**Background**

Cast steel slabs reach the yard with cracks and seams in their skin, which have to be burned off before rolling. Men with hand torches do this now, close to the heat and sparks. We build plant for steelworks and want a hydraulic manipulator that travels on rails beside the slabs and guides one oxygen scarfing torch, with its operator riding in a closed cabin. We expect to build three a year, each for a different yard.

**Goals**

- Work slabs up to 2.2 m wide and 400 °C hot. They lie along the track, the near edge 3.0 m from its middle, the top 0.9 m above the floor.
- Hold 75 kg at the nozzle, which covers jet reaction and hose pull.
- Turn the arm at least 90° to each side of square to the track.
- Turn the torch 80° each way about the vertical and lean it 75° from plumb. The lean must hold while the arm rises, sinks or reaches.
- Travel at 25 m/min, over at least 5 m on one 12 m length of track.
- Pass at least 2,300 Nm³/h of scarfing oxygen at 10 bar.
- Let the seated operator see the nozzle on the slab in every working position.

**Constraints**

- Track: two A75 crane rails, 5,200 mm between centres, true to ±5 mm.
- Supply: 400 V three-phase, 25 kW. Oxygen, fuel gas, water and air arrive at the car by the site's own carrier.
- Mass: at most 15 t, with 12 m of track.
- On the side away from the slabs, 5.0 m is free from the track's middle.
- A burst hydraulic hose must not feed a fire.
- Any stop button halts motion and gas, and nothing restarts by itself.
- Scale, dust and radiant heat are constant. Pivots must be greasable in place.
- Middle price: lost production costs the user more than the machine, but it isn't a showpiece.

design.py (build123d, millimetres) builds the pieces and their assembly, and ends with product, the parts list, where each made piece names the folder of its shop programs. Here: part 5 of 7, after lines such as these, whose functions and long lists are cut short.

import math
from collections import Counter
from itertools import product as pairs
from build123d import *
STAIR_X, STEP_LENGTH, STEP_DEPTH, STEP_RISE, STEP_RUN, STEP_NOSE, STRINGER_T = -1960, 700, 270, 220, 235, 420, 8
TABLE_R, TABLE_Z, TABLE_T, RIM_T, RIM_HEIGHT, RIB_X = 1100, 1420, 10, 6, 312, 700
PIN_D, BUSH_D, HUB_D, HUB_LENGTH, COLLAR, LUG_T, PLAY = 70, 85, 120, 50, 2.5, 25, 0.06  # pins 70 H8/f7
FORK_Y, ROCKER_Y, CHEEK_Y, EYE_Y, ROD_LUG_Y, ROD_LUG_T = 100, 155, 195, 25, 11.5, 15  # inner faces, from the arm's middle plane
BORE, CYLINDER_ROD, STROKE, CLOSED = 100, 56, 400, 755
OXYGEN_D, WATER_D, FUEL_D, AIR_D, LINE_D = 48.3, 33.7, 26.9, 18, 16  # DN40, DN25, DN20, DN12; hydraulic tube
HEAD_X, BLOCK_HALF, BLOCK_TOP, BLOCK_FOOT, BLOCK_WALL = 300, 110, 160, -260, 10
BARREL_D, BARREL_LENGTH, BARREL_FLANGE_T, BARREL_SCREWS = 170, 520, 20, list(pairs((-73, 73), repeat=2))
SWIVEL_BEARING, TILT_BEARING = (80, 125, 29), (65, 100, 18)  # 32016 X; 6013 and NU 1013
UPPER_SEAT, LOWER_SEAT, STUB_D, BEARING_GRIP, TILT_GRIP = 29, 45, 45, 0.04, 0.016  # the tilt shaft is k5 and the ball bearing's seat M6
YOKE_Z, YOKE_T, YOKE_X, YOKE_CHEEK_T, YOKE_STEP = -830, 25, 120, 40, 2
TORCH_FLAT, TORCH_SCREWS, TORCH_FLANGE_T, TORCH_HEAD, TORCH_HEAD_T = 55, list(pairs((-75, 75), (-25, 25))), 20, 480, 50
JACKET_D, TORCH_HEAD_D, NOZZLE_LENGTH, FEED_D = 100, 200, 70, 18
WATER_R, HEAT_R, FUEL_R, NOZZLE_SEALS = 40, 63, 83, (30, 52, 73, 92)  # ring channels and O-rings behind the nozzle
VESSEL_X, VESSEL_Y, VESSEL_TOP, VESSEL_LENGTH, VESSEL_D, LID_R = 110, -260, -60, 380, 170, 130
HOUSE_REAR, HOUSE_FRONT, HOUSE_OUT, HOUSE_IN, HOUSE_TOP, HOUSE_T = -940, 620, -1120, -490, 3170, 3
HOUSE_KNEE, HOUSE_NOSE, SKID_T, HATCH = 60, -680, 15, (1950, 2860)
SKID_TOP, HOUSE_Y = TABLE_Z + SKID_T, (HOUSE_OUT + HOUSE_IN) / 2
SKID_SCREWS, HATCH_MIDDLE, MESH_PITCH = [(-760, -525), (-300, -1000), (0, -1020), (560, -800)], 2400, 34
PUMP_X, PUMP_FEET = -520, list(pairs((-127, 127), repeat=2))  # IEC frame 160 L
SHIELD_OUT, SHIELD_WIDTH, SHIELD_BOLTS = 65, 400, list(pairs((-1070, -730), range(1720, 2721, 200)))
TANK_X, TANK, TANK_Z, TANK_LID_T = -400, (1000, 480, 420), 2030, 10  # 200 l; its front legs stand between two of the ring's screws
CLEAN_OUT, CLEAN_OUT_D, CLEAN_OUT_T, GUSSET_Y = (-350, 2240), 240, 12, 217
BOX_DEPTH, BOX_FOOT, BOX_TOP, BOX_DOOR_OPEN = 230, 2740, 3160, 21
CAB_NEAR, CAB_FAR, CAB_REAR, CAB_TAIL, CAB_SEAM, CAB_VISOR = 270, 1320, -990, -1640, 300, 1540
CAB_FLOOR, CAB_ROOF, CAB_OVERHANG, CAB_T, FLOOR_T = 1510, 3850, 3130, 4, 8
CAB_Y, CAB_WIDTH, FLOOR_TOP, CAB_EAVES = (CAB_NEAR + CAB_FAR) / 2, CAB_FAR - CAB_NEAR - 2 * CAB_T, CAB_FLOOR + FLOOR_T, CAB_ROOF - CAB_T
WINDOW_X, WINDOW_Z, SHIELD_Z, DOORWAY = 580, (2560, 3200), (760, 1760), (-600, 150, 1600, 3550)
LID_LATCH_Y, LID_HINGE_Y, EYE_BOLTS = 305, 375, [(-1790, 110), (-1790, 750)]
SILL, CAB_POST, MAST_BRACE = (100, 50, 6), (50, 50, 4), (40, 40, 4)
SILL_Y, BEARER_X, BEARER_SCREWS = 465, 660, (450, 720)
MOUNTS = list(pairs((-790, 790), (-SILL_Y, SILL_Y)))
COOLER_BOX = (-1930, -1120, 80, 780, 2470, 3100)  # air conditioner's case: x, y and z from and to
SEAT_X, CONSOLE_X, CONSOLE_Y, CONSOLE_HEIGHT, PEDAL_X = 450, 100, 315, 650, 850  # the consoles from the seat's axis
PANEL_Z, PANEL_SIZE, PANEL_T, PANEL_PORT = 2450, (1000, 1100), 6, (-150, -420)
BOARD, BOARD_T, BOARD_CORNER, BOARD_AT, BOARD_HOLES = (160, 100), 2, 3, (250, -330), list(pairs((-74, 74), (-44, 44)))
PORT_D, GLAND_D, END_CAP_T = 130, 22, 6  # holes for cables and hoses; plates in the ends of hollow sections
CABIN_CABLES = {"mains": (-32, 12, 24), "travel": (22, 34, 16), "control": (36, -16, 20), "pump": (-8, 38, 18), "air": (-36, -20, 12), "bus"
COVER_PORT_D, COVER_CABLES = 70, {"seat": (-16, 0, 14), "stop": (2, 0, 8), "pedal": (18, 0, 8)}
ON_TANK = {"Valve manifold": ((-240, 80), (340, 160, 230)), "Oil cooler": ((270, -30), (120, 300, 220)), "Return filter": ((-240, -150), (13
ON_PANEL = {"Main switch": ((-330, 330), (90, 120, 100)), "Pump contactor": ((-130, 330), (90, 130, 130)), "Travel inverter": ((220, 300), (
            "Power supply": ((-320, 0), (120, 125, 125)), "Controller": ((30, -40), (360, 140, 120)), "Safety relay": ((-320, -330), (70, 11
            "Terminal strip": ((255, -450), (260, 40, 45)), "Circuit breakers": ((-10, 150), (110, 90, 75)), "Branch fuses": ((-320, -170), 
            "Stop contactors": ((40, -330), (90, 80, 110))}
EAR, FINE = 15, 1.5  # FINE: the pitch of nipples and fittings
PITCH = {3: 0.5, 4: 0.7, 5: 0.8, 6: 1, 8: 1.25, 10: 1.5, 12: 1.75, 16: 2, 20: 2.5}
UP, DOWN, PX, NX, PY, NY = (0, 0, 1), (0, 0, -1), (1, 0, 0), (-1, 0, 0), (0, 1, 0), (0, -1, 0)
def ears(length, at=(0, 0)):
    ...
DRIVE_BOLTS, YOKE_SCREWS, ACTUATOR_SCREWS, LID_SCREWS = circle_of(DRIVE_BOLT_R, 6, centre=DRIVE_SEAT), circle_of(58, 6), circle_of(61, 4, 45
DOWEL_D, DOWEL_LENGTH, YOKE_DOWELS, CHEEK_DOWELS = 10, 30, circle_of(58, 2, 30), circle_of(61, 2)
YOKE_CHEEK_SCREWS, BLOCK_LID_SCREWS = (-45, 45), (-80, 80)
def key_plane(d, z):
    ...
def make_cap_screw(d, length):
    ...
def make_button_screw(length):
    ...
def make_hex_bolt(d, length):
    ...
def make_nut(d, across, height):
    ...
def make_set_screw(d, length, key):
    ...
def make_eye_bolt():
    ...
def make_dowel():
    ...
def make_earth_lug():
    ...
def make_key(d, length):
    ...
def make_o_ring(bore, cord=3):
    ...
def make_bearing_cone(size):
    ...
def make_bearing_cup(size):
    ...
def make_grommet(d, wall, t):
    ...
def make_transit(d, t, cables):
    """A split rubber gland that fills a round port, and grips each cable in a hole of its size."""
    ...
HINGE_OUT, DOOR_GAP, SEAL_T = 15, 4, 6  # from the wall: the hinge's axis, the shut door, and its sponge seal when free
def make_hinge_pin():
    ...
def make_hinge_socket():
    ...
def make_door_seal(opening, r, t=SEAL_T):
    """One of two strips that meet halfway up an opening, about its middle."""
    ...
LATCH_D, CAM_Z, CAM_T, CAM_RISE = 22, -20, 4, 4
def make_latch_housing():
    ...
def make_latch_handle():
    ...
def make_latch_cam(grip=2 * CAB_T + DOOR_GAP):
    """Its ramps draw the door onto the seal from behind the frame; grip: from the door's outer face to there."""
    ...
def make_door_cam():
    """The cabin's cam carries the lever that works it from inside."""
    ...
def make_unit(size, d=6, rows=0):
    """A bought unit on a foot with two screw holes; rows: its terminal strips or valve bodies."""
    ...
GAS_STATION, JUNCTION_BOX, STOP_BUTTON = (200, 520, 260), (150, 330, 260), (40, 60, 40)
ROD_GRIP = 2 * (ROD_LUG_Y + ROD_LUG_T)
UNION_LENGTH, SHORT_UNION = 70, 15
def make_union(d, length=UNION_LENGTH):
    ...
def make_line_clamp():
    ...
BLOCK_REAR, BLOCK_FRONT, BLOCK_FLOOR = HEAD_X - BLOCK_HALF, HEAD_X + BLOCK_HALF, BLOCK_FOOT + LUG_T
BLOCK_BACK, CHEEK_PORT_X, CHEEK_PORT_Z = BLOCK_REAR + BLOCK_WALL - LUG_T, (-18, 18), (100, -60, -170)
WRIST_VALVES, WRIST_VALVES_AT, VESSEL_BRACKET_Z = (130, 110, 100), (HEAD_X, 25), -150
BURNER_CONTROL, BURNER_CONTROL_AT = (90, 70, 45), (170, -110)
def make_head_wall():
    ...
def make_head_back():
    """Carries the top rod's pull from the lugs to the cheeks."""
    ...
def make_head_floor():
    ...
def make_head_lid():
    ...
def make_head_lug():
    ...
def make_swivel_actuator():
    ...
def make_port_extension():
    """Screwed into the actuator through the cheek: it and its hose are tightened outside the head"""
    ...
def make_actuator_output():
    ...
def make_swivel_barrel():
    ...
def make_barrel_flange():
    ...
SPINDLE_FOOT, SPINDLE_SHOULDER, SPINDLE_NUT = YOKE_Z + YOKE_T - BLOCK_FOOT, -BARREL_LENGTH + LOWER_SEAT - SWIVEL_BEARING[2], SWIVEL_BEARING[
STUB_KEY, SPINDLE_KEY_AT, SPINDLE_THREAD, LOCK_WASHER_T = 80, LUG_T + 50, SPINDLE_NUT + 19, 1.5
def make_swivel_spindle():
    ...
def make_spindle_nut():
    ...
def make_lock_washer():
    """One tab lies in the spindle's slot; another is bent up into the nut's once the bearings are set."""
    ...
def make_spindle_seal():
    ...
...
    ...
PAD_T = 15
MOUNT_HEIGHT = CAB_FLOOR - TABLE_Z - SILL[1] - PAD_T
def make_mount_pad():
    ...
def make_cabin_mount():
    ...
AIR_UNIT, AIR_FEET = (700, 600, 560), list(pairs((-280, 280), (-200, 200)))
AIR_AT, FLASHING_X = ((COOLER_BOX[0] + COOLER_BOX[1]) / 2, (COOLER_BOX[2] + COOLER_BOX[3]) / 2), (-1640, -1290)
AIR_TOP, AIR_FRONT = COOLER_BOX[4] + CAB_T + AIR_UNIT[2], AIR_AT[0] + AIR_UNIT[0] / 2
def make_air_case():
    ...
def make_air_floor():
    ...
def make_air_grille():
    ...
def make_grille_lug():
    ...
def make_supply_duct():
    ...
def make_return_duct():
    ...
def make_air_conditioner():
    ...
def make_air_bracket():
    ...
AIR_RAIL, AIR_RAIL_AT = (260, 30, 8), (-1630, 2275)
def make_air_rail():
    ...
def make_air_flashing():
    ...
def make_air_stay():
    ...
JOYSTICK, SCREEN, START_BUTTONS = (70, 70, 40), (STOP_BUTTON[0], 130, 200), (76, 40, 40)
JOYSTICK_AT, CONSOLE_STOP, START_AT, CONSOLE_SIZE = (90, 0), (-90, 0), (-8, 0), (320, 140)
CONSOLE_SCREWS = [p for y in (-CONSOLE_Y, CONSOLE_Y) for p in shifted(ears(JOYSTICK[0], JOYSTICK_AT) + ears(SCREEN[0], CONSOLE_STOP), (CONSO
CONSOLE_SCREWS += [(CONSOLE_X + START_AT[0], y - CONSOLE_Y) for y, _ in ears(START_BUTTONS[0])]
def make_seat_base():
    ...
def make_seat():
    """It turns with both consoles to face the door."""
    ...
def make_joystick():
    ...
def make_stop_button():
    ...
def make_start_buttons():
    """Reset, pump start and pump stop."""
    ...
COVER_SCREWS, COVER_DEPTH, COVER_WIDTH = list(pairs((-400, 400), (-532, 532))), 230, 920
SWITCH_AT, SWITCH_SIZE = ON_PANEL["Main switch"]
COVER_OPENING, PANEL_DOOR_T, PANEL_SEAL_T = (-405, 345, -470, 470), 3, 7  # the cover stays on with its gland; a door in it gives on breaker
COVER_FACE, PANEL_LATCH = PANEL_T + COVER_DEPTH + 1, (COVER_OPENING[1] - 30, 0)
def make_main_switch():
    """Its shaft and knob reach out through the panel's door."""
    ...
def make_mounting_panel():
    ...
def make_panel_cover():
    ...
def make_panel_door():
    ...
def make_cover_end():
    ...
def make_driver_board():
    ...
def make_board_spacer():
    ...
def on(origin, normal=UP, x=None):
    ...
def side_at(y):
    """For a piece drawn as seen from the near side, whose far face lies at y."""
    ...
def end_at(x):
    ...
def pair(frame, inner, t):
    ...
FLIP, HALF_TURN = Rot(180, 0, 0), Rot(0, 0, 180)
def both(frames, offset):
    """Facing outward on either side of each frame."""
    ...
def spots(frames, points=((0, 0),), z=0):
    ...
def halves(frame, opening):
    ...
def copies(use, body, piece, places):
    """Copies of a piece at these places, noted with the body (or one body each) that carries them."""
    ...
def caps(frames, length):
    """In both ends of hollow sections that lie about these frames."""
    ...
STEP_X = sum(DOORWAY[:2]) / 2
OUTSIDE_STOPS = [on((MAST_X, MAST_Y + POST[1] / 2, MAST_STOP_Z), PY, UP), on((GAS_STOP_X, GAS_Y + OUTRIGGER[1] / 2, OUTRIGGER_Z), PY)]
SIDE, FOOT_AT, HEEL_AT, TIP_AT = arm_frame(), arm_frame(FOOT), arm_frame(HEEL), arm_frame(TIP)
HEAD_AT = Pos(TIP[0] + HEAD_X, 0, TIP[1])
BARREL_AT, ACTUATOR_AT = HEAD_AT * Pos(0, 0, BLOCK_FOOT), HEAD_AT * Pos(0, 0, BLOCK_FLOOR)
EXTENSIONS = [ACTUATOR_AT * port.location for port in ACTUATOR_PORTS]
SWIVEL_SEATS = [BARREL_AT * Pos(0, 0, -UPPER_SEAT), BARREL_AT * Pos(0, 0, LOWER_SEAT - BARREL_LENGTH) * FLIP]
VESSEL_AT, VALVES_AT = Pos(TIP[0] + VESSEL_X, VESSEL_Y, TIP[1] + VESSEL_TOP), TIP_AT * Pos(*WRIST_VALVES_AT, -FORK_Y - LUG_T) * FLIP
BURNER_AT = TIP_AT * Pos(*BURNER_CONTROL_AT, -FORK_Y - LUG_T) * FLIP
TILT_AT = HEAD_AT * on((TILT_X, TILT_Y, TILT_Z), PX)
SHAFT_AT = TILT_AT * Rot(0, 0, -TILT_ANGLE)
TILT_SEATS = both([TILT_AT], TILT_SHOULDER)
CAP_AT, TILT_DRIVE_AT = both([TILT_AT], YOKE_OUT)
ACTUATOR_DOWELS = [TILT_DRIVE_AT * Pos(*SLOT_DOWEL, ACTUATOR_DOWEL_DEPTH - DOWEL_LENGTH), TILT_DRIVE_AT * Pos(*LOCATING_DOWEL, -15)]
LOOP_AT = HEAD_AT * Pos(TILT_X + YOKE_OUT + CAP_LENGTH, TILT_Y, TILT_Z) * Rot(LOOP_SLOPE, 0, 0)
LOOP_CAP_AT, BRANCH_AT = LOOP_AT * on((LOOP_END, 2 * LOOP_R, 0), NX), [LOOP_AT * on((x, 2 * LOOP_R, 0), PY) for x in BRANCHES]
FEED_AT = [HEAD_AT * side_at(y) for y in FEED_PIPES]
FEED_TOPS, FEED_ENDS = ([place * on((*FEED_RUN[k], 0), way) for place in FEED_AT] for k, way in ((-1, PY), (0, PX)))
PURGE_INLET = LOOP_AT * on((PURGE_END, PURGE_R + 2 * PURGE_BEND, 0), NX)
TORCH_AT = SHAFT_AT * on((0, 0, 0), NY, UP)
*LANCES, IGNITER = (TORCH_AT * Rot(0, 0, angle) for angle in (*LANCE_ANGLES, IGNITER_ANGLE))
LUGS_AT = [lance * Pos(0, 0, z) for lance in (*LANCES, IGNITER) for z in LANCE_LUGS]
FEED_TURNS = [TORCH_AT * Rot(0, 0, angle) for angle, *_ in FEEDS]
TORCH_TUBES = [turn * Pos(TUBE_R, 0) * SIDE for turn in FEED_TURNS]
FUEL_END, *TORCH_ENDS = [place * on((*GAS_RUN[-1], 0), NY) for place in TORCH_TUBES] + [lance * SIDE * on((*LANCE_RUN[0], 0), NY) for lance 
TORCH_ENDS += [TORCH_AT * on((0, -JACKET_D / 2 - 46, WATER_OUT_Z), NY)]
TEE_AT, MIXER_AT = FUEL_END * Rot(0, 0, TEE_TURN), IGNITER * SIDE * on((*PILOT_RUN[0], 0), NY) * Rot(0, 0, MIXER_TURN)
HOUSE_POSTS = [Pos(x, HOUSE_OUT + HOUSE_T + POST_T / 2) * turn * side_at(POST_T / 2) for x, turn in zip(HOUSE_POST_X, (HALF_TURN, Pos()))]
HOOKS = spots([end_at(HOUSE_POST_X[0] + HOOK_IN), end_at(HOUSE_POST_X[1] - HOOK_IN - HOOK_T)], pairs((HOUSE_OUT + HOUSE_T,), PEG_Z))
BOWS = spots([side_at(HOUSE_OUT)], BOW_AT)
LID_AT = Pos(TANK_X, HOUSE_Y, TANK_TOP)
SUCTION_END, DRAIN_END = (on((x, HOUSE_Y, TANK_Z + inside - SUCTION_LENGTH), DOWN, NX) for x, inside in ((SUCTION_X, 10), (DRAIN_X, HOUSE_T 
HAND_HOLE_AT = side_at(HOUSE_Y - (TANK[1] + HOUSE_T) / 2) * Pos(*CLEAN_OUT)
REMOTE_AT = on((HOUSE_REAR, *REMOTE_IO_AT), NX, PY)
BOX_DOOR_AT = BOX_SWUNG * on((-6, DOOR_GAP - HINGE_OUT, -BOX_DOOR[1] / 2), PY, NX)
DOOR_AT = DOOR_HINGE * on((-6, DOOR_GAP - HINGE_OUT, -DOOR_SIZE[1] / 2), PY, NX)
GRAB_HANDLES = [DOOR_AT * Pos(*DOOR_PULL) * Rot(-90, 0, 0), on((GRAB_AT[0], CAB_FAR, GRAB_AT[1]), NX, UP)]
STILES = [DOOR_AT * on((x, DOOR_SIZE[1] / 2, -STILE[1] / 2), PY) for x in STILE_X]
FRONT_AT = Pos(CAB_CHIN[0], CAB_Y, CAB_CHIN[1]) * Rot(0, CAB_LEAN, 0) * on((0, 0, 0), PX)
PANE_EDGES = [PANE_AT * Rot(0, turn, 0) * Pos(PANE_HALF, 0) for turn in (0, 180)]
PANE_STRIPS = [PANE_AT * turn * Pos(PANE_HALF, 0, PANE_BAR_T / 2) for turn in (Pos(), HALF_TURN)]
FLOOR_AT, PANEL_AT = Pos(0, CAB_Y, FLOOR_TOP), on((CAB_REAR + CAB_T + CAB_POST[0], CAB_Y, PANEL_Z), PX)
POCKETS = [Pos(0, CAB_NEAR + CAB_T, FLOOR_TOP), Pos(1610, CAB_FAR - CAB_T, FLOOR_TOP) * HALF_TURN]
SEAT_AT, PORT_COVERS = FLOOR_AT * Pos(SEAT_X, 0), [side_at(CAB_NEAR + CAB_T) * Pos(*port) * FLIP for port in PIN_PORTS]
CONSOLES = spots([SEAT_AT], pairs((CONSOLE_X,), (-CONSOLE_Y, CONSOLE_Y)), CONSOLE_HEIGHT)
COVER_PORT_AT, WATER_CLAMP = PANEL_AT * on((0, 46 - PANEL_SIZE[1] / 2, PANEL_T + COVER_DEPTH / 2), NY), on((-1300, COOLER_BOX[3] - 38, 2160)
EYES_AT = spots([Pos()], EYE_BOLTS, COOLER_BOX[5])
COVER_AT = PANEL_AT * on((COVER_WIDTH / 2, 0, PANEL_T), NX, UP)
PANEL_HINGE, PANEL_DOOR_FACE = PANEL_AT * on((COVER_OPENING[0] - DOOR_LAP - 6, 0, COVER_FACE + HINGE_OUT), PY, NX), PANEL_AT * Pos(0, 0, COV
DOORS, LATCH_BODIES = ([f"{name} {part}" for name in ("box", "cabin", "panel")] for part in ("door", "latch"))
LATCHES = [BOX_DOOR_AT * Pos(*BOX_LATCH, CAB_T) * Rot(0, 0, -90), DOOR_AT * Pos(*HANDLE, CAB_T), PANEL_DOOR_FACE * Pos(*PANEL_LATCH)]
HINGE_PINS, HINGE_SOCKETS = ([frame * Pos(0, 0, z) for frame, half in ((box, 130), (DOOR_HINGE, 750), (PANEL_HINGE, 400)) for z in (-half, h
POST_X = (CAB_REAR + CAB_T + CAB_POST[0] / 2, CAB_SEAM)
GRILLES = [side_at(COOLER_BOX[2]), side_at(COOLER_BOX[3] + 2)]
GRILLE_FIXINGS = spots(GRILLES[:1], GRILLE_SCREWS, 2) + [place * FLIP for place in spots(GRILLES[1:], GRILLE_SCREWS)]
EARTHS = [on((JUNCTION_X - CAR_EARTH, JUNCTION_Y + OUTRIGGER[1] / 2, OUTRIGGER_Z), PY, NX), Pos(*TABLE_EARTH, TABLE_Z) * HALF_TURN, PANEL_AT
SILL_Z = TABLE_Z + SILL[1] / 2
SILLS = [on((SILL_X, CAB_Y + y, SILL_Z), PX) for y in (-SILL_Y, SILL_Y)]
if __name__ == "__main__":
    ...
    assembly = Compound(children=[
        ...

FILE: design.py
        *copies("Head back", "head", make_head_back(), [TIP_AT * on((BLOCK_BACK + LUG_T, 0, 0), NX, UP)]),  # Head back
        *copies("Head wall", "head", make_head_wall(), [TIP_AT * on((BLOCK_FRONT, 0, 0), NX, UP)]),  # Head wall
        *copies("Head floor", "head", make_head_floor(), [BARREL_AT]),  # Head floor
        *copies("Head lug", "head", make_head_lug(), pair(TIP_AT, ROD_LUG_Y, ROD_LUG_T)),  # Head lug
        *copies("Head lid", "head", make_head_lid(), spots([HEAD_AT], z=BLOCK_TOP)),  # Head lid
        *copies("Lid screw", "head", make_cap_screw(8, 20), spots([HEAD_AT], list(pairs(BLOCK_LID_SCREWS, (-FORK_Y - LUG_T / 2, FORK_Y + LUG_T / 2))), BLOCK_TOP + 8)),  # Screw M8x20
        *copies("Wrist valves", "head", make_unit(WRIST_VALVES, 8, 2), [VALVES_AT]),  # Wrist valves
        *copies("Burner control", "head", make_unit(BURNER_CONTROL, 8), [BURNER_AT]),  # Burner control
        *copies("Valve screw", "head", make_cap_screw(8, 20), spots([VALVES_AT], ears(WRIST_VALVES[0]), 6) + spots([BURNER_AT], ears(BURNER_CONTROL[0]), 6)),  # Screw M8x20
        *copies("Swivel actuator", "head", make_swivel_actuator(), [ACTUATOR_AT]),  # Swivel actuator
        *copies("Port extension", "head", make_port_extension(), EXTENSIONS),  # Port extension
        *copies("Swivel barrel", "head", make_swivel_barrel(), [BARREL_AT]),  # Swivel barrel
        *copies("Barrel flange", "head", make_barrel_flange(), [BARREL_AT * FLIP]),  # Barrel flange
        *copies("Barrel screw", "head", make_cap_screw(12, 60), spots([BARREL_AT * FLIP], BARREL_SCREWS, BARREL_FLANGE_T)),  # Barrel screw
        *copies("Swivel cup", "head", make_bearing_cup(SWIVEL_BEARING), SWIVEL_SEATS),  # Swivel cup
        *copies("Spindle seal", "head", make_spindle_seal(), spots([BARREL_AT], z=1 - BARREL_LENGTH)),  # Spindle seal
        *copies("Vessel bracket", "head", make_vessel_bracket(), spots([VESSEL_AT], z=VESSEL_BRACKET_Z - VESSEL_TOP)),  # Vessel bracket
        *copies("Vessel shell", "head", make_vessel_shell(), spots([VESSEL_AT], z=-VESSEL_LENGTH)),  # Vessel shell
        *copies("Vessel floor", "head", make_vessel_floor(), spots([VESSEL_AT], z=-VESSEL_LENGTH - 10)),  # Vessel floor
        *copies("Vessel flange", "head", make_vessel_flange(), [VESSEL_AT]),  # Vessel flange
        *copies("Vessel gasket", "head", make_vessel_gasket(), spots([VESSEL_AT], z=12)),  # Vessel gasket
        *copies("Vessel lid", "head", make_vessel_lid(), spots([VESSEL_AT], z=LID_Z)),  # Vessel lid
        *copies("Vessel bolt", "head", make_hex_bolt(10, 25), spots([VESSEL_AT], LID_SCREWS, LID_Z + 10)),  # Bolt M10x25
        *copies("Powder air valve", "head", make_fitting(16, 27, 20), spots([VESSEL_AT], z=LID_Z + 10)),  # Powder air valve
        *copies("Air filter", "head", make_air_filter(), [VESSEL_AT]),  # Air filter
        *copies("Powder injector", "head", make_fitting(20, 36, 45), spots([VESSEL_AT * FLIP], z=VESSEL_LENGTH + 10)),  # Powder injector
        *copies("Swivel output", "wrist", make_actuator_output(), [ACTUATOR_AT]),  # Swivel output
        *copies("Swivel spindle", "wrist", make_swivel_spindle(), [BARREL_AT]),  # Swivel spindle
        *copies("Swivel cone", "wrist", make_bearing_cone(SWIVEL_BEARING), SWIVEL_SEATS),  # Swivel cone
        *copies("Lock washer", "wrist", make_lock_washer(), spots([BARREL_AT], z=SPINDLE_NUT)),  # Lock washer
        *copies("Spindle nut", "wrist", make_spindle_nut(), spots([BARREL_AT], z=SPINDLE_NUT + LOCK_WASHER_T)),  # Spindle nut
        *copies("Stub key", ["wrist", "torch"], make_key(STUB_D, STUB_KEY), [BARREL_AT * key_plane(STUB_D, SPINDLE_KEY_AT).location, SHAFT_AT * key_plane(STUB_D, -TILT_KEY_AT).location]),  # Stub key
        *copies("Yoke plate", "wrist", make_yoke_plate(), spots([HEAD_AT], z=YOKE_Z)),  # Yoke plate
        *copies("Yoke screw", "wrist", make_cap_screw(12, 45), spots([HEAD_AT * FLIP], YOKE_SCREWS, -YOKE_Z)),  # Screw M12x45
        *copies("Dowel", "wrist", make_dowel(), spots([HEAD_AT], YOKE_DOWELS, YOKE_Z + YOKE_T - 15) + ACTUATOR_DOWELS + spots([HEAD_AT], CHEEK_PINS, YOKE_Z + YOKE_STEP - 15)),  # Dowel
        *copies("Yoke cheek", "wrist", make_yoke_cheek(), spots([TILT_AT], z=-YOKE_OUT)),  # Yoke cheek
        *copies("Right yoke cheek", "wrist", make_right_yoke_cheek(), [TILT_AT * Pos(0, 0, YOKE_OUT) * Rot(0, 180, 0)]),  # Right yoke cheek
        *copies("Tilt nipple", "wrist", make_tilt_nipple(), [TILT_AT * Pos(0, 0, -YOKE_OUT) * TILT_PORTS[0].location, TILT_AT * Pos(0, 0, YOKE_OUT) * Rot(0, 180, 0) * TILT_PORTS[1].location]),  # Tilt nipple

        *copies("Cheek screw", "wrist", make_cap_screw(12, 45), spots([HEAD_AT], CHEEK_SCREWS, YOKE_Z + YOKE_T)),  # Screw M12x45
        *copies("Tilt ball bearing", "wrist", make_tilt_bearing(), TILT_SEATS[:1]),  # Tilt ball bearing
        *copies("Tilt roller bearing", "wrist", make_tilt_bearing(True), TILT_SEATS[1:]),  # Tilt roller bearing
        *copies("Tilt actuator", "wrist", make_tilt_actuator(), [TILT_DRIVE_AT]),  # Tilt actuator
        *copies("Actuator screw", "wrist", make_cap_screw(8, 150), spots([TILT_DRIVE_AT], ACTUATOR_SCREWS, TILT_BODY - 20)),  # Actuator screw
        *copies("Swivel cap", "wrist", make_swivel_cap(), [CAP_AT]),  # Swivel cap
        *copies("Cap seal", "wrist", make_o_ring(SEAL_LAND), [CAP_AT * Pos(0, 0, z) for z in CAP_SEALS]),  # Cap seal
        *copies("Cap screw", "wrist", make_cap_screw(8, 90), spots([CAP_AT], CAP_SCREWS, CAP_LENGTH)),  # Cap screw
        *copies("Purge plug", "wrist", make_set_screw(6, 6, 3), [CAP_AT * PURGE_PORTS[0].location]),  # Purge plug
        *copies("Purge orifice", "wrist", make_purge_orifice(), [CAP_AT * PURGE_PORTS[1].location]),  # Purge orifice
        *copies("Oxygen loop", "wrist", make_oxygen_loop(), [LOOP_AT]),  # Oxygen loop
        *copies("Purge loop", "wrist", make_purge_loop(), [LOOP_AT]),  # Purge loop
        *copies("Loop cap", "wrist", make_loop_cap(), [LOOP_CAP_AT]),  # Loop cap
        *copies("Branch union", "wrist", make_branch_union(), BRANCH_AT),  # Branch union
        *copies("Feed clamp", "wrist", make_feed_clamp(), [HEAD_AT * on((FEED_CLAMP_X, 0, YOKE_Z + YOKE_T), PX), HEAD_AT * on((FEED_RUN[-1][0] + 28, 0, YOKE_Z), UP, PY)]),  # Feed clamp
        *copies("Fuel feed", "wrist", make_feed_pipe(), FEED_AT[:1]),  # Fuel feed
        *copies("Heating feed", "wrist", make_feed_pipe(), FEED_AT[1:2]),  # Heating feed
        *copies("Water feed", "wrist", make_feed_pipe(), FEED_AT[2:]),  # Water feed
        *copies("Feed union", "wrist", make_union(FUEL_D, SHORT_UNION), [*FEED_TOPS, *FEED_ENDS, PURGE_INLET]),  # Feed union
        *copies("Tilt shaft", "torch", make_tilt_shaft(), [SHAFT_AT]),  # Tilt shaft
        *copies("Ball bearing ring", "torch", make_tilt_bearing_ring(), TILT_SEATS[:1]),  # Ball bearing ring
        *copies("Roller bearing ring", "torch", make_tilt_bearing_ring(True), TILT_SEATS[1:]),  # Roller bearing ring
        *copies("Circlip", "torch", make_circlip(), both([SHAFT_AT], TILT_CLIP_AT)),  # Circlip
        *copies("Tilt seal", "torch", make_tilt_seal(), both([SHAFT_AT], YOKE_X)),  # Tilt seal
        *copies("Tilt output", "torch", make_actuator_output(), [SHAFT_AT * FLIP * Pos(0, 0, YOKE_OUT)]),  # Tilt output
        *copies("Torch flange", "torch", make_torch_flange(), spots([TORCH_AT], z=TORCH_FLAT)),  # Torch flange
        *copies("Flange seal", "torch", make_o_ring(2 * SEAL_R - 3), spots([TORCH_AT], z=TORCH_FLAT + GROOVE[1] / 2)),  # Flange seal
        *copies("Torch screw", "torch", make_cap_screw(12, 35), spots([TORCH_AT], TORCH_SCREWS, TORCH_TOP)),  # Screw M12x35
        *copies("Oxygen tube", "torch", make_oxygen_tube(), spots([TORCH_AT], z=TORCH_TOP)),  # Oxygen tube
        *copies("Water jacket", "torch", make_water_jacket(), spots([TORCH_AT], z=TORCH_TOP)),  # Water jacket
        *copies("Water inlet", "torch", make_torch_tube(), TORCH_TUBES[2:]),  # Torch tube
        *copies("Water outlet", "torch", make_water_outlet(), [TORCH_AT * on((0, 4 - JACKET_D / 2, WATER_OUT_Z), NY)]),  # Water outlet
        *copies("Gas tube", "torch", make_torch_tube(), TORCH_TUBES[:2]),  # Torch tube
        *copies("Tube lug", "torch", make_tube_lug(), spots(FEED_TURNS, z=TUBE_LUG_Z)),  # Tube lug
        *copies("Torch head", "torch", make_torch_head(), spots([TORCH_AT], z=TORCH_HEAD)),  # Torch head
        *copies("Nozzle", "torch", make_nozzle(), spots([TORCH_AT], z=NOZZLE_AT)),  # Nozzle
        *copies("Jet seal", "torch", make_o_ring(2 * NOZZLE_SEALS[0] - 3), spots([TORCH_AT], z=NOZZLE_AT + GROOVE[1] / 2)),  # Jet seal
        *copies("Inner nozzle seal", "torch", make_o_ring(2 * NOZZLE_SEALS[1] - 3), spots([TORCH_AT], z=NOZZLE_AT + GROOVE[1] / 2)),  # Inner nozzle seal
        *copies("Middle nozzle seal", "torch", make_o_ring(2 * NOZZLE_SEALS[2] - 3), spots([TORCH_AT], z=NOZZLE_AT + GROOVE[1] / 2)),  # Middle nozzle seal
        *copies("Outer nozzle seal", "torch", make_o_ring(2 * NOZZLE_SEALS[3] - 3), spots([TORCH_AT], z=NOZZLE_AT + GROOVE[1] / 2)),  # Outer nozzle seal
        *copies("Nozzle nut", "torch", make_nozzle_nut(), spots([TORCH_AT], z=NOZZLE_AT)),  # Nozzle nut
        *copies("Lance lug", "torch", make_lance_lug(), LUGS_AT),  # Lance lug
        *copies("Lance screw", "torch", make_set_screw(6, 10, 3), [lug * on((LANCE_RUN[0][0] + FEED_D / 2 + 10, 0, LANCE_LUG_T / 2), PX) for lug in LUGS_AT]),  # Lance screw
        *copies("Igniter", "torch", make_igniter(), [IGNITER]),  # Igniter
        *copies("Pilot mixer", "torch", make_pilot_mixer(), [MIXER_AT]),  # Pilot mixer
        *copies("Fuel tee", "torch", make_fuel_tee(), [TEE_AT]),  # Fuel tee
        *copies("Lance", "torch", make_lance(), [lance * SIDE for lance in LANCES]),  # Lance
        *copies("Tube union", "torch", make_union(FEED_D, SHORT_UNION), TORCH_ENDS),  # Tube union
        *copies("Skid", "turret", make_skid(), [Pos(0, 0, TABLE_Z)]),  # Skid
        *copies("Skid screw", "turret", make_cap_screw(10, 25), spots([Pos()], SKID_SCREWS, SKID_TOP)),  # Skid screw
        *copies("House post", "turret", make_house_post(), HOUSE_POSTS),  # House post
        *copies("Hatch peg", "turret", make_dowel(), [post * on((PEG_DEPTH - 20, z, POST_T / 2), NX) for post in HOUSE_POSTS for z in PEG_Z]),  # Dowel
        *copies("House apron", "turret", make_house_apron(), [side_at(HOUSE_OUT + HOUSE_T)]),  # House apron
        *copies("Apron screw", "turret", make_button_screw(16), spots([side_at(HOUSE_OUT)], pairs(HOUSE_POST_X, APRON_SCREWS))),  # Button screw M8x16
        *copies("House hatch", "turret", make_house_hatch(), [side_at(HOUSE_OUT + HOUSE_T)]),  # House hatch
        *copies("Hatch hook", "turret", make_hatch_hook(), HOOKS),  # Hatch hook
        *copies("Hatch handle", "turret", make_hatch_handle(), BOWS),  # Hatch handle
        *copies("Handle screw", "turret", make_cap_screw(6, 12), spots([bow * FLIP for bow in BOWS], BOW_FEET, HOUSE_T)),  # Screw M6x12
        *copies("House fascia", "turret", make_house_fascia(), [side_at(HOUSE_OUT + HOUSE_T)]),  # House fascia
        *copies("Hatch screw", "turret", make_button_screw(16), spots([side_at(HOUSE_OUT)], pairs(HOUSE_POST_X, (HATCH_MIDDLE,)))),  # Button screw M8x16
        *copies("House rear wall", "turret", make_house_rear_wall(), [end_at(HOUSE_REAR)]),  # House rear wall
        *copies("House inner wall", "turret", make_house_inner_wall(), [side_at(HOUSE_IN)]),  # House inner wall
        *copies("House front wall", "turret", make_house_front_wall(), [Pos(0, 0, SKID_TOP)]),  # House front wall
        *copies("Heat shield", "turret", make_heat_shield(), [side_at(HOUSE_NOSE - 20) * Pos(HOUSE_FRONT, 0)]),  # Heat shield
        *copies("Shield post", "turret", make_shield_post(), spots([end_at(HOUSE_FRONT)], SHIELD_BOLTS)),  # Shield post
        *copies("Mesh ledge", "turret", make_mesh_ledge(), [end_at(HOUSE_FRONT - HOUSE_T - 15)]),  # Mesh ledge
        *copies("Wall bolt", "turret", make_hex_bolt(8, 16), spots([end_at(HOUSE_FRONT)], WALL_BOLTS) + [place * FLIP for place in spots([end_at(HOUSE_REAR)], REAR_BOLTS)]),  # Bolt M8x16
        *copies("Shield bolt", "turret", make_hex_bolt(8, 80), spots([end_at(HOUSE_FRONT)], SHIELD_BOLTS, SHIELD_OUT + HOUSE_T)),  # Shield bolt
        *copies("Shield nut", "turret", make_nut(8, 13, 6.8), spots([end_at(HOUSE_FRONT)], SHIELD_BOLTS, -HOUSE_T - 6.8)),  # Shield nut
        *copies("House baffle", "turret", make_house_baffle(), [Pos(0, 0, HOUSE_TOP - 30)]),  # House baffle
        *copies("House mesh", "turret", make_house_mesh(), [Pos(0, 0, HOUSE_TOP)]),  # House mesh
        *copies("Box hood", "turret", make_box_hood(), [end_at(BOX_FACE)]),  # Box hood
        *copies("Box floor", "turret", make_box_floor(), [Pos(0, 0, BOX_FOOT)]),  # Box floor
        *copies("Box frame", "turret", make_box_frame(), [end_at(BOX_FACE - CAB_T)]),  # Box frame
        *copies("Box seal", "turret", make_door_seal(BOX_OPENING, 10), halves(end_at(BOX_FACE - CAB_T - SEAL_T), BOX_OPENING)),  # Box seal
        *copies("Box door", "box door", make_box_door(), [BOX_DOOR_AT]),  # Box door
        *copies("Hinge pin", "turret", make_hinge_pin(), HINGE_PINS),  # Hinge pin
        *copies("Hinge socket", DOORS, make_hinge_socket(), HINGE_SOCKETS),  # Hinge socket
        *copies("Box grommet", "turret", make_grommet(GLAND_D, 4.5, HOUSE_T), spots([Pos()], pairs((GLAND_X,), BOX_GLANDS), BOX_FOOT)),  # Box grommet
        *copies("House grommet", "turret", make_grommet(PORT_D, 6, HOUSE_T), spots([end_at(HOUSE_REAR)], [HOSE_PORT, BOX_PORT]) + spots([side_at(HOUSE_IN)], [ARM_PORT])),  # House grommet
        *copies("Cabin grommet", "turret", make_transit(PORT_D, CAB_T, CABIN_CABLES), spots([end_at(CAB_REAR)], [CABLE_PORT])),  # Cabin grommet
        *copies("Panel grommet", "turret", make_transit(PORT_D, PANEL_T, CABIN_CABLES), spots([PANEL_AT], [PANEL_PORT])),  # Panel grommet
        *copies("Cover grommet", "turret", make_transit(COVER_PORT_D, 2, COVER_CABLES), [COVER_PORT_AT]),  # Cover grommet
        *copies("Valve amplifier", "turret", make_unit(REMOTE_IO, 6, 5), [REMOTE_AT]),  # Valve amplifier
        *copies("Amplifier screw", "turret", make_cap_screw(6, 16), spots([REMOTE_AT], ears(REMOTE_IO[0]), 6)),  # Screw M6x16
        *copies("Amplifier nut", "turret", make_nut(6, 10, 5.2), spots([REMOTE_AT * FLIP], ears(REMOTE_IO[0]), HOUSE_T)),  # Amplifier nut
        *copies("Tank shell", "turret", make_tank_shell(), [on((TANK_X - TANK[0] / 2, HOUSE_Y, TANK_Z), PX)]),  # Tank shell
        *copies("Suction stub", "turret", make_suction_stub(), [SUCTION_END * FLIP]),  # Suction stub
        *copies("Drain stub", "turret", make_drain_stub(), [DRAIN_END * FLIP]),  # Drain stub
        *copies("Suction valve", "turret", make_ball_valve(SUCTION_D), [SUCTION_END]),  # Suction valve
        *copies("Drain cock", "turret", make_ball_valve(FEED_D), [DRAIN_END]),  # Drain cock
        *copies("Hand hole flange", "turret", make_hand_hole_flange(), [HAND_HOLE_AT]),  # Hand hole flange
        *copies("Hand hole gasket", "turret", make_hand_hole_gasket(), spots([HAND_HOLE_AT], z=CLEAN_OUT_T)),  # Hand hole gasket
        *copies("Hand hole cover", "turret", make_hand_hole_cover(), spots([HAND_HOLE_AT], z=CLEAN_OUT_T + GASKET_SEAT)),  # Hand hole cover
        *copies("Hand hole bolt", "turret", make_hex_bolt(8, 16), spots([HAND_HOLE_AT], CLEAN_OUT_BOLTS, CLEAN_OUT_T + GASKET_SEAT + 6)),  # Bolt M8x16
        *copies("Tank gusset", "turret", make_tank_gusset(), [side_at(HOUSE_Y + y + 3) * Pos(TANK_X + x, 0) for x, y in ((TANK[0] / 2 + 6, -GUSSET_Y), (-TANK[0] / 2, GUSSET_Y))]),  # Tank gusset
        *copies("Tank end", "turret", make_tank_end(), pair(on((TANK_X, HOUSE_Y, 0), PX), TANK[0] / 2, 6)),  # Tank end
        *copies("Tank lid", "turret", make_tank_lid(), spots([LID_AT], z=-TANK_LID_T)),  # Tank lid
        *copies("Breather", "turret", make_fitting(20, 50, 60), spots([LID_AT], [BREATHER_AT])),  # Breather
        *copies("Valve manifold", "turret", make_unit(ON_TANK["Valve manifold"][1], 8, 4), spots([LID_AT], [ON_TANK["Valve manifold"][0]])),  # Valve manifold
        *copies("Oil cooler", "turret", make_unit(ON_TANK["Oil cooler"][1], 8), spots([LID_AT], [ON_TANK["Oil cooler"][0]])),  # Oil cooler
        *copies("Return filter", "turret", make_return_filter(), spots([LID_AT], [ON_TANK["Return filter"][0]])),  # Return filter
        *copies("Tank screw", "turret", make_cap_screw(8, 16), spots([LID_AT], [p for at, size in ON_TANK.values() for p in ears(size[0], at)], 6)),  # Screw M8x16
        *copies("Pump set", "turret", make_pump_set(), [Pos(PUMP_X, HOUSE_Y, SKID_TOP)]),  # Pump set
        *copies("Pump screw", "turret", make_cap_screw(12, 35), spots([Pos(PUMP_X, HOUSE_Y, SKID_TOP)], PUMP_FEET, 22)),  # Screw M12x35
        *copies("Cabin sill", "turret", make_cabin_sill(), SILLS),  # Cabin sill
        *copies("Sill cap", "turret", make_sill_cap(), caps(SILLS, SILL_LENGTH)),  # Sill cap
        *copies("Cabin bearer", "turret", make_cabin_bearer(), [on((x, CAB_Y, SILL_Z), PY, NX) for x in (-BEARER_X, BEARER_X)]),  # Cabin bearer
        *copies("Step bracket", "turret", make_step_bracket(), pair(end_at(STEP_X), STEP_LENGTH / 2, STRINGER_T)),  # Step bracket
        *copies("Bearer screw", "turret", make_cap_screw(10, 16), spots([Pos()], pairs((-BEARER_X, BEARER_X), BEARER_SCREWS), TABLE_Z + SILL[2])),  # Bearer screw
        *copies("Mount pad", "turret", make_mount_pad(), spots([FLOOR_AT], MOUNTS, -FLOOR_T - MOUNT_HEIGHT - PAD_T)),  # Mount pad
        *copies("Cabin mount", "turret", make_cabin_mount(), spots([FLOOR_AT], MOUNTS, -FLOOR_T - MOUNT_HEIGHT)),  # Cabin mount
        *copies("Mount bolt", "turret", make_hex_bolt(12, 20), spots([FLOOR_AT], MOUNTS)),  # Mount bolt
        *copies("Cabin floor", "turret", make_cabin_floor(), [side_at(CAB_FAR - CAB_T)]),  # Cabin floor
        *copies("Floor plug", "turret", make_floor_plug(), spots([Pos()], UNDER_CABIN, FLOOR_TOP)),  # Floor plug
        *copies("Cabin post", "turret", make_cabin_post(), spots([FLOOR_AT], pairs(POST_X, (CAB_POST[0] / 2 - CAB_WIDTH / 2, CAB_WIDTH / 2 - CAB_POST[0] / 2)), (CAB_EAVES - FLOOR_TOP) / 2)),  # Cabin post
        *copies("Roof bow", "turret", make_roof_bow(), [on((x, CAB_Y, CAB_EAVES - CAB_POST[1] / 2), PY, NX) for x in POST_X]),  # Roof bow
        *copies("Cabin front side", "turret", make_cabin_front_side(), [side_at(CAB_NEAR + CAB_T), side_at(CAB_FAR)]),  # Cabin front side
        *copies("Cabin rear side", "turret", make_cabin_rear_side(), [side_at(CAB_NEAR + CAB_T)]),  # Cabin rear side
        *copies("Port cover", "turret", make_port_cover(), PORT_COVERS),  # Port cover
        *copies("Port screw", "turret", make_cap_screw(6, 8), spots(PORT_COVERS, PIN_PORT_SCREWS, 3)),  # Screw M6x8
        *copies("Cabin door side", "turret", make_cabin_door_side(), [side_at(CAB_FAR)]),  # Cabin door side
        *copies("Mount pocket", "turret", make_mount_pocket(), POCKETS),  # Mount pocket
        *copies("Pocket roof", "turret", make_pocket_roof(), spots(POCKETS, z=110)),  # Pocket roof
        *copies("Overhang side", "turret", make_overhang_side(), [side_at(CAB_NEAR + CAB_T), side_at(CAB_FAR)]),  # Overhang side
        *copies("Overhang back", "turret", make_overhang_back(), [side_at(CAB_FAR - CAB_T)]),  # Overhang back
        *copies("Cabin rear wall", "turret", make_cabin_rear_wall(), [end_at(CAB_REAR)]),  # Cabin rear wall
        *copies("Cabin front wall", "turret", make_cabin_front_wall(), spots([FRONT_AT], z=-CAB_T)),  # Cabin front wall
        *copies("Cabin roof", "turret", make_cabin_roof(), [Pos(0, 0, CAB_EAVES)]),  # Cabin roof
        *copies("Overhang roof", "turret", make_overhang_roof(), [Pos(0, 0, CAB_EAVES)]),  # Overhang roof
        *copies("Lid hinge", "turret", make_lid_hinge(), [Pos(CAB_REAR - 1, CAB_Y + y, CAB_ROOF) for y in (-LID_HINGE_Y, LID_HINGE_Y)]),  # Lid hinge
        *copies("Lid latch", "turret", make_lid_latch(), [Pos(CAB_TAIL, CAB_Y + y, CAB_ROOF) for y in (-LID_LATCH_Y, LID_LATCH_Y)]),  # Lid latch
        *copies("Roof lining", "turret", make_roof_lining(), [Pos(0, 0, CAB_EAVES - 20)]),  # Roof lining
        *copies("Front lining", "turret", make_front_lining(), [Pos(0, 0, CAB_EAVES - 20)]),  # Front lining
        *copies("Side pane", "turret", make_side_pane(), [side_at(CAB_NEAR + CAB_T + 8), side_at(CAB_FAR - CAB_T)]),  # Side pane
        *copies("Front pane", "turret", make_front_pane(), spots([FRONT_AT], z=-CAB_T - 12)),  # Front pane
        *copies("Shield arm", "turret", make_shield_arm(), [FRONT_AT * on((x - 6, y, 0), PX, UP) for x, y in SHIELD_ARMS]),  # Shield arm
        *copies("Shield frame", "turret", make_shield_frame(), spots([FRONT_AT], z=SHIELD_GAP)),  # Shield frame
        *copies("Pane bar", "turret", make_pane_bar(), spots(PANE_EDGES, z=-PANE_BAR_T / 2)),  # Pane bar
        *copies("Shield pane", "turret", make_shield_pane(), spots([FRONT_AT], z=SHIELD_GAP + CAB_T + EDGING_SEAT)),  # Shield pane
        *copies("Pane edging", "turret", make_pane_edging(), PANE_EDGES),  # Pane edging
        *copies("Pane strip", "turret", make_pane_strip(), PANE_STRIPS),  # Pane strip
        *copies("Strip screw", "turret", make_cap_screw(6, 12), spots(PANE_STRIPS, STRIP_SCREWS, CAB_T)),  # Screw M6x12
        *copies("Cabin door", "cabin door", make_cabin_door(), [DOOR_AT]),  # Cabin door
        *copies("Door stile", "cabin door", make_door_stile(), STILES),  # Door stile
        *copies("Stile cap", "cabin door", make_stile_cap(), caps(STILES, STILE_LENGTH)),  # Stile cap
        *copies("Door pane", "cabin door", make_door_pane(), spots([DOOR_AT], z=-8)),  # Door pane
        *copies("Grab handle", ["cabin door", "turret"], make_grab_handle(), GRAB_HANDLES),  # Grab handle
        *copies("Handle foot", ["cabin door", "turret"], make_handle_foot(), [handle * on((GRAB_RUN[k][0], 0, 0), PY) for handle in GRAB_HANDLES for k in (0, -1)]),  # Handle foot
        *copies("Door seal", "turret", make_door_seal(DOORWAY, 40), halves(side_at(CAB_FAR + SEAL_T), DOORWAY)),  # Door seal
        *copies("Latch housing", DOORS, make_latch_housing(), LATCHES),  # Latch housing
        *copies("Latch nut", DOORS, make_nut(LATCH_D, 27, 5), [latch * Pos(0, 0, -t - 5) for latch, t in zip(LATCHES, (CAB_T, CAB_T, PANEL_DOOR_T))]),  # Latch nut
        *copies("Latch handle", LATCH_BODIES, make_latch_handle(), LATCHES),  # Latch handle
        *copies("Latch cam", "box latch", make_latch_cam(), LATCHES[:1]),  # Latch cam
        *copies("Door cam", "cabin latch", make_door_cam(), LATCHES[1:2]),  # Door cam
        *copies("Panel cam", "panel latch", make_latch_cam(CAB_T + DOOR_GAP + 2), LATCHES[2:]),  # Panel cam
        *copies("Latch screw", LATCH_BODIES, make_cap_screw(6, 8), [latch * Pos(0, 0, CAM_Z) * FLIP for latch in LATCHES]),  # Screw M6x8
        *copies("Air bracket", "turret", make_air_bracket(), [side_at(CAB_NEAR + 20), side_at(COOLER_BOX[3] - 30)]),  # Air bracket
        *copies("Air rail", "turret", make_air_rail(), spots([side_at(CAB_NEAR + 12)], [AIR_RAIL_AT])),  # Air rail
        *copies("Air case", "turret", make_air_case(), [side_at(COOLER_BOX[3])]),  # Air case

        *copies("Line clamp", "turret", make_line_clamp(), [WATER_CLAMP]),  # Line clamp
        *copies("Eye bolt", "turret", make_eye_bolt(), EYES_AT),  # Eye bolt
        *copies("Eye nut", "turret", make_nut(12, 18, 10.8), [place * Pos(0, 0, -CAB_T) * FLIP for place in EYES_AT]),  # Nut M12
        *copies("Air floor", "turret", make_air_floor(), [Pos(0, 0, COOLER_BOX[4])]),  # Air floor
        *copies("Air grille", "turret", make_air_grille(), GRILLES),  # Air grille
        *copies("Grille lug", "turret", make_grille_lug(), spots(GRILLE_FIXINGS, z=-10)),  # Grille lug
        *copies("Grille screw", "turret", make_cap_screw(6, 10), GRILLE_FIXINGS),  # Grille screw
        *copies("Supply duct", "turret", make_supply_duct(), [Pos(*SUPPLY_DUCT, AIR_TOP)]),  # Supply duct
        *copies("Return duct", "turret", make_return_duct(), [on((AIR_FRONT, *RETURN_DUCT), PX)]),  # Return duct
        *copies("Air flashing", "turret", make_air_flashing(), [end_at(FLASHING_X[0])]),  # Air flashing
        *copies("Air stay", "turret", make_air_stay(), [side_at(CAB_NEAR)]),  # Air stay
        *copies("Air conditioner", "turret", make_air_conditioner(), [Pos(*AIR_AT, COOLER_BOX[4] + CAB_T)]),  # Air conditioner
        *copies("Air screw", "turret", make_cap_screw(8, 20), spots([Pos(*AIR_AT, COOLER_BOX[4]) * FLIP], AIR_FEET)),  # Screw M8x20
        *copies("Seat base", "turret", make_seat_base(), [SEAT_AT]),  # Seat base
        *copies("Seat", "seat", make_seat(), [SEAT_AT]),  # Seat
        *copies("Seat screw", "turret", make_cap_screw(8, 16), spots([SEAT_AT], SEAT_FEET, 8) + spots([FLOOR_AT], ears(PEDAL[0], (PEDAL_X, 0)), 6)),  # Screw M8x16
        *copies("Pedal", "turret", make_unit(PEDAL, 8), spots([FLOOR_AT], [(PEDAL_X, 0)])),  # Pedal
        *copies("Joystick", "seat", make_joystick(), spots(CONSOLES, [JOYSTICK_AT])),  # Joystick
        *copies("Stop button", ["seat", "car", "car"], make_stop_button(), spots(CONSOLES[:1], [CONSOLE_STOP]) + OUTSIDE_STOPS),  # Stop button
        *copies("Start buttons", "seat", make_start_buttons(), [CONSOLES[0] * Pos(*START_AT) * Rot(0, 0, 90)]),  # Start buttons
        *copies("Screen", "seat", make_unit(SCREEN, 4), spots(CONSOLES[1:], [CONSOLE_STOP])),  # Screen
        *copies("Console screw", "seat", make_cap_screw(4, 12), spots([SEAT_AT], CONSOLE_SCREWS, CONSOLE_HEIGHT + 6)),  # Screw M4x12
        *copies("Button screw", "car", make_cap_screw(4, 12), spots(OUTSIDE_STOPS, ears(STOP_BUTTON[0]), 6)),  # Screw M4x12
        *copies("Mounting panel", "turret", make_mounting_panel(), [PANEL_AT]),  # Mounting panel
        *copies("Main switch", "turret", make_main_switch(), spots([PANEL_AT], [SWITCH_AT], PANEL_T)),  # Main switch
        *copies("Circuit breakers", "turret", make_unit(ON_PANEL["Circuit breakers"][1], 6, 3), spots([PANEL_AT], [ON_PANEL["Circuit breakers"][0]], PANEL_T)),  # Circuit breakers
        *copies("Pump contactor", "turret", make_unit(ON_PANEL["Pump contactor"][1], 6, 3), spots([PANEL_AT], [ON_PANEL["Pump contactor"][0]], PANEL_T)),  # Pump contactor
        *copies("Travel inverter", "turret", make_unit(ON_PANEL["Travel inverter"][1], 6, 1), spots([PANEL_AT], [ON_PANEL["Travel inverter"][0]], PANEL_T)),  # Travel inverter
        *copies("Power supply", "turret", make_unit(ON_PANEL["Power supply"][1]), spots([PANEL_AT], [ON_PANEL["Power supply"][0]], PANEL_T)),  # Power supply
        *copies("Controller", "turret", make_unit(ON_PANEL["Controller"][1], 6, 8), spots([PANEL_AT], [ON_PANEL["Controller"][0]], PANEL_T)),  # Controller
        *copies("Safety relay", "turret", make_unit(ON_PANEL["Safety relay"][1], 6, 2), spots([PANEL_AT], [ON_PANEL["Safety relay"][0]], PANEL_T)),  # Safety relay
        *copies("Branch fuses", "turret", make_unit(ON_PANEL["Branch fuses"][1], 6, 4), spots([PANEL_AT], [ON_PANEL["Branch fuses"][0]], PANEL_T)),  # Branch fuses
        *copies("Stop contactors", "turret", make_unit(ON_PANEL["Stop contactors"][1], 6, 2), spots([PANEL_AT], [ON_PANEL["Stop contactors"][0]], PANEL_T)),  # Stop contactors
        *copies("Terminal strip", "turret", make_unit(ON_PANEL["Terminal strip"][1], 6, 12), spots([PANEL_AT], [ON_PANEL["Terminal strip"][0]], PANEL_T)),  # Terminal strip
        *copies("Panel screw", "turret", make_cap_screw(6, 12), spots([PANEL_AT], [p for at, size in ON_PANEL.values() for p in ears(size[0], at)], PANEL_T + 6)),  # Screw M6x12
        *copies("Board spacer", "turret", make_board_spacer(), spots([PANEL_AT * Pos(*BOARD_AT)], BOARD_HOLES, PANEL_T)),  # Board spacer
        *copies("Driver board", "turret", make_driver_board(), spots([PANEL_AT], [BOARD_AT], PANEL_T + 8)),  # Driver board
        *copies("Board screw", "turret", make_cap_screw(3, 16), spots([PANEL_AT * Pos(*BOARD_AT)], BOARD_HOLES, PANEL_T + 8 + BOARD_T)),  # Board screw
        *copies("Panel cover", "turret", make_panel_cover(), [COVER_AT]),  # Panel cover
        *copies("Cover end", "turret", make_cover_end(), [COVER_AT * Pos(0, 0, z) for z in (-2, COVER_WIDTH)]),  # Cover end
        *copies("Panel door", "panel door", make_panel_door(), spots([PANEL_DOOR_FACE], z=-PANEL_DOOR_T)),  # Panel door
        *copies("Panel seal", "turret", make_door_seal(COVER_OPENING, 10, PANEL_SEAL_T), halves(PANEL_AT * Pos(0, 0, COVER_FACE), COVER_OPENING)),  # Panel seal
        *copies("Cover screw", "turret", make_cap_screw(6, 8), spots([PANEL_AT], COVER_SCREWS, PANEL_T + 2)),  # Screw M6x8
        *copies("Earth lug", ["car", "turret", "turret"], make_earth_lug(), EARTHS),  # Earth lug
        *copies("Earth screw", ["car", "turret", "turret"], make_cap_screw(6, 8), spots(EARTHS, z=2)),  # Earth screw
    ])

    S355, S235, CRMO, STAINLESS, ALUMINIUM = "structural steel S355", "mild steel S235", "alloy steel 42CrMo4", "stainless steel 304", "aluminium 5052-H32"
    ORANGE, WHITE, BLUE, GREEN, YELLOW, GREY = "#f4570b paint", "#e9e9e4 paint", "#3f8fdc paint", "#4c9a45 paint", "#d8c02a paint", "#9a9c98 paint"

    def made(material, finish, names, **more):
        return {name: {"folder": name.lower().replace(" ", "_"), "material": material, "finish": finish, **more} for name in names.split(", ")}

    def standard(size, names):
        return {name: {"bought": size} for name in names.split(", ")}

    def unit(name, kg, finish, material="steel", threads=()):
        return {"bought": name, "grams": round(kg * 1000), "finish": finish, "material": material, **({"threads": list(threads)} if threads else {})}

    def thread(d, start, end, male=False, at=(0, 0), pitch=None):
        return {"male": male, "d": d, "pitch": pitch or PITCH[d], "from": [*at, start], "to": [*at, end]}

    def port_thread(face, d, depth):
        return {"male": False, "d": d, "pitch": FINE, "from": list(face.origin), "to": list(face.origin - face.z_dir * depth)}

    WHEEL_UNIT, FLOATING_UNIT = (f"flanged spherical roller bearing unit, bore 70, labyrinth seals, {kind}" for kind in ("locating", "non-locating"))
    GEARMOTOR = "hollow-shaft bevel gearmotor 400 V 3 kW, 70:1, with spring brake and encoder"
    RING, SLEW_DRIVE = "four-point ball slewing bearing 1270, 144 teeth module 10, lip seals", "hydraulic slew motor with 30:1 planetary gearbox, eccentric spigot, pinion shaft 18 teeth module 10, spring brake, relief valves and absolute encoder with limit cams"
    CYLINDER = f"hydraulic cylinder {BORE}/{CYLINDER_ROD} x {STROKE}, 140 bar, spherical eyes, holding valves, position transducer"
    SWIVEL_DRIVE, TILT_DRIVE = (f"hydraulic rotary actuator 1 kNm, {angle} degrees, hollow shaft, holding valves, angle sensor" for angle in (180, 120))
    HINGE, LATCH = "weld-on hinge 80 x 16", "quarter-turn latch M22 with L-handle, detents and stops"
    BALL_BEARING, ROLLER_BEARING = "deep-groove ball bearing 6013-RS, sealed on one side, oxygen-safe grease", "cylindrical roller bearing NU 1013"
    CHAIR = "crane operator's chair with two consoles, seat switch, and a swivel base that locks at 0 and 180 degrees"

    pieces = {
        **made(S355, ORANGE, "End carriage, Carriage cap, Cross beam, Edge beam, Beam cap, Ring tie, Middle joist, End joist, Ring seat, Wheel cheek, Bumper plate, Sensor bracket, Front base, Rear base, Race flange, Table rim, Table rib, "
               "Foot cheek, Foot boss, Tail lug, Tail tie, Well wall, Well lug, Rod shelf, Rod lug, Upright tube, Upright cap, Upright lever, Upright fork, Foot tube, Hub, Rocker plate, Rocker tie, Push tube, Push eye, Push tie, "
               "Crank cheek, Crank lug, Crank bar, Rear rod, Top rod, Rod plug, Heel web, Main web, Heel flange, Main flange, Boom diaphragm, Boom boss, Nut plate, Lashing lug, Head cheek, Head back, Head wall, Head floor, Head lug, Head lid"),
        **made(S235, ORANGE, "Upright line, Boom line, Skid, House post, House apron, House fascia, House rear wall, House inner wall, House front wall, Heat shield, Shield post, Mesh ledge, Box hood, Box floor, "
               "Box frame, Box door, Tank shell, Suction stub, Drain stub, Tank end, Tank lid, Tank gusset, Hand hole flange, Hand hole cover, Gear cover, Cabin sill, Sill cap, Step bracket, Mount pad, Cabin bearer, Cabin floor, Cabin post, Roof bow, Cabin front side, Cabin rear side, Cabin door side, Mount pocket, Pocket roof, "
               "Overhang side, Overhang back, Cabin rear wall, Cabin front wall, Cabin roof, Overhang roof, Shield arm, Shield frame, Pane bar, Pane strip, Cabin door, Door stile, Stile cap, Grab handle, Handle foot, Port cover, Air bracket, Air case, Air floor, Air grille, Grille lug, Supply duct, Return duct"),
        **made(S235, WHITE, "Skirt gusset, Stair gusset, Middle skirt, Corner skirt, Stair skirt, Side skirt, Supply skirt, Mast, Mast arm, Post cap, Mast brace, Mast strut, "
               "Gas outrigger, Box outrigger, Outrigger cap, Hose saddle, Saddle flange, Hose trough, Trough hanger"),
        **made(S235, GREY, "House baffle, Air flashing, Air stay, Mounting panel, Panel cover, Cover end, Panel door, Vessel bracket, Vessel shell, Vessel floor"),
        **made(S235, "#c3cbd8 paint", "Vessel flange, Vessel lid"),
        **made(S235, "dark grey paint", "Index lug"),
        **made(S355, "steel", "Race packer"),
        **made(S355, "#8f8c96 paint", "Near table top, Far table top"),
        **made(S355, GREY, "Swivel barrel, Barrel flange, Yoke plate, Yoke cheek, Right yoke cheek"),
        **made(S235, "zinc steel", "Rail sweep, Stair foot, Stringer, End plate, Keeper, Foot keeper, Heel cap, Eye spacer, Rod washer"),
        **made(ALUMINIUM, "aluminium", "Side deck plate, Mast deck plate, Ring deck plate, Corner deck plate, Rear deck plate"),
        **made(ALUMINIUM, ORANGE, "House hatch, Hatch hook"),
        **made(CRMO, "blackened steel", "Wheel, Floating wheel, Driven axle, Idler axle, Foot pin, Anchor pin, Reach pin, Rocker pin, Heel pin, Push pin, Tip pin"),
        **made(CRMO, "zinc steel", "Rod bolt", threads=[thread(20, 1 - ROD_GRIP, -ROD_GRIP - 30, True)]),
        **made(CRMO, "blackened steel", "Swivel spindle"),
        **made("phosphor bronze", "bronze", "Bush"),
        **made(STAINLESS, "stainless steel", "Comb strap, Comb stay, Stay cap, Stay foot, Stay gusset, Stay saddle, Comb foot, Air pipe, Swivel cap, Oxygen loop, Loop cap, Purge loop, Tilt shaft, Torch flange, Oxygen tube, Water jacket, "
               "Water outlet, Torch tube, Tube lug, Lance lug, Lance"),
        **made("aluminium 6061-T6", "aluminium", "Comb middle, Comb cap"),
        **made(STAINLESS, BLUE, "Oxygen pipe, Heating pipe"),
        **made(STAINLESS, GREEN, "Water pipe"),
        **made(STAINLESS, YELLOW, "Fuel pipe"),
        **{name: {"folder": "feed_pipe", "material": STAINLESS, "finish": colour} for name, colour in (("Fuel feed", YELLOW), ("Heating feed", BLUE), ("Water feed", GREEN))},
        **made(STAINLESS, "stainless steel", "Torch head", threads=[thread(TORCH_HEAD_D, 22, TORCH_HEAD_T, True, pitch=3)]),
        **made("brass CW617N", "brass", "Nozzle nut", threads=[thread(TORCH_HEAD_D, -24, 0, pitch=3)]),
        **made("copper", "copper", "Nozzle"),
        **made("rubber NBR", "black rubber", "Vessel gasket, Hand hole gasket"),
        **made("foam", "light grey foam", "Roof lining, Front lining"),
        **made("FR4", "green", "Driver board"),
        # Screws from M10 up are of class 10.9; all but the earth screws and those of covers are set with threadlocker
        **standard("ISO4762 M3x16", "Board screw"),
        **standard("ISO4762 M4x12", "Screw M4x12"),
        **standard("ISO4762 M6x8", "Screw M6x8, Earth screw"),
        **standard("ISO4762 M6x10", "Grille screw"),
        **standard("ISO4762 M6x12", "Screw M6x12"),
        **standard("ISO4762 M6x16", "Screw M6x16"),
        **standard("ISO4762 M8x16", "Screw M8x16"),
        **standard("ISO4762 M8x20", "Screw M8x20"),
        **standard("ISO4762 M8x90", "Cap screw"),
        **standard("ISO4762 M8x150", "Actuator screw"),
        **standard("ISO4762 M10x16", "Bearer screw"),
        **standard("ISO4762 M10x20", "Sensor screw"),
        **standard("ISO4762 M10x25", "Skid screw"),
        **standard("ISO4762 M10x65", "Comb cap screw"),
        **standard("ISO4762 M10x130", "Comb screw"),
        **standard("ISO4762 M12x35", "Screw M12x35"),
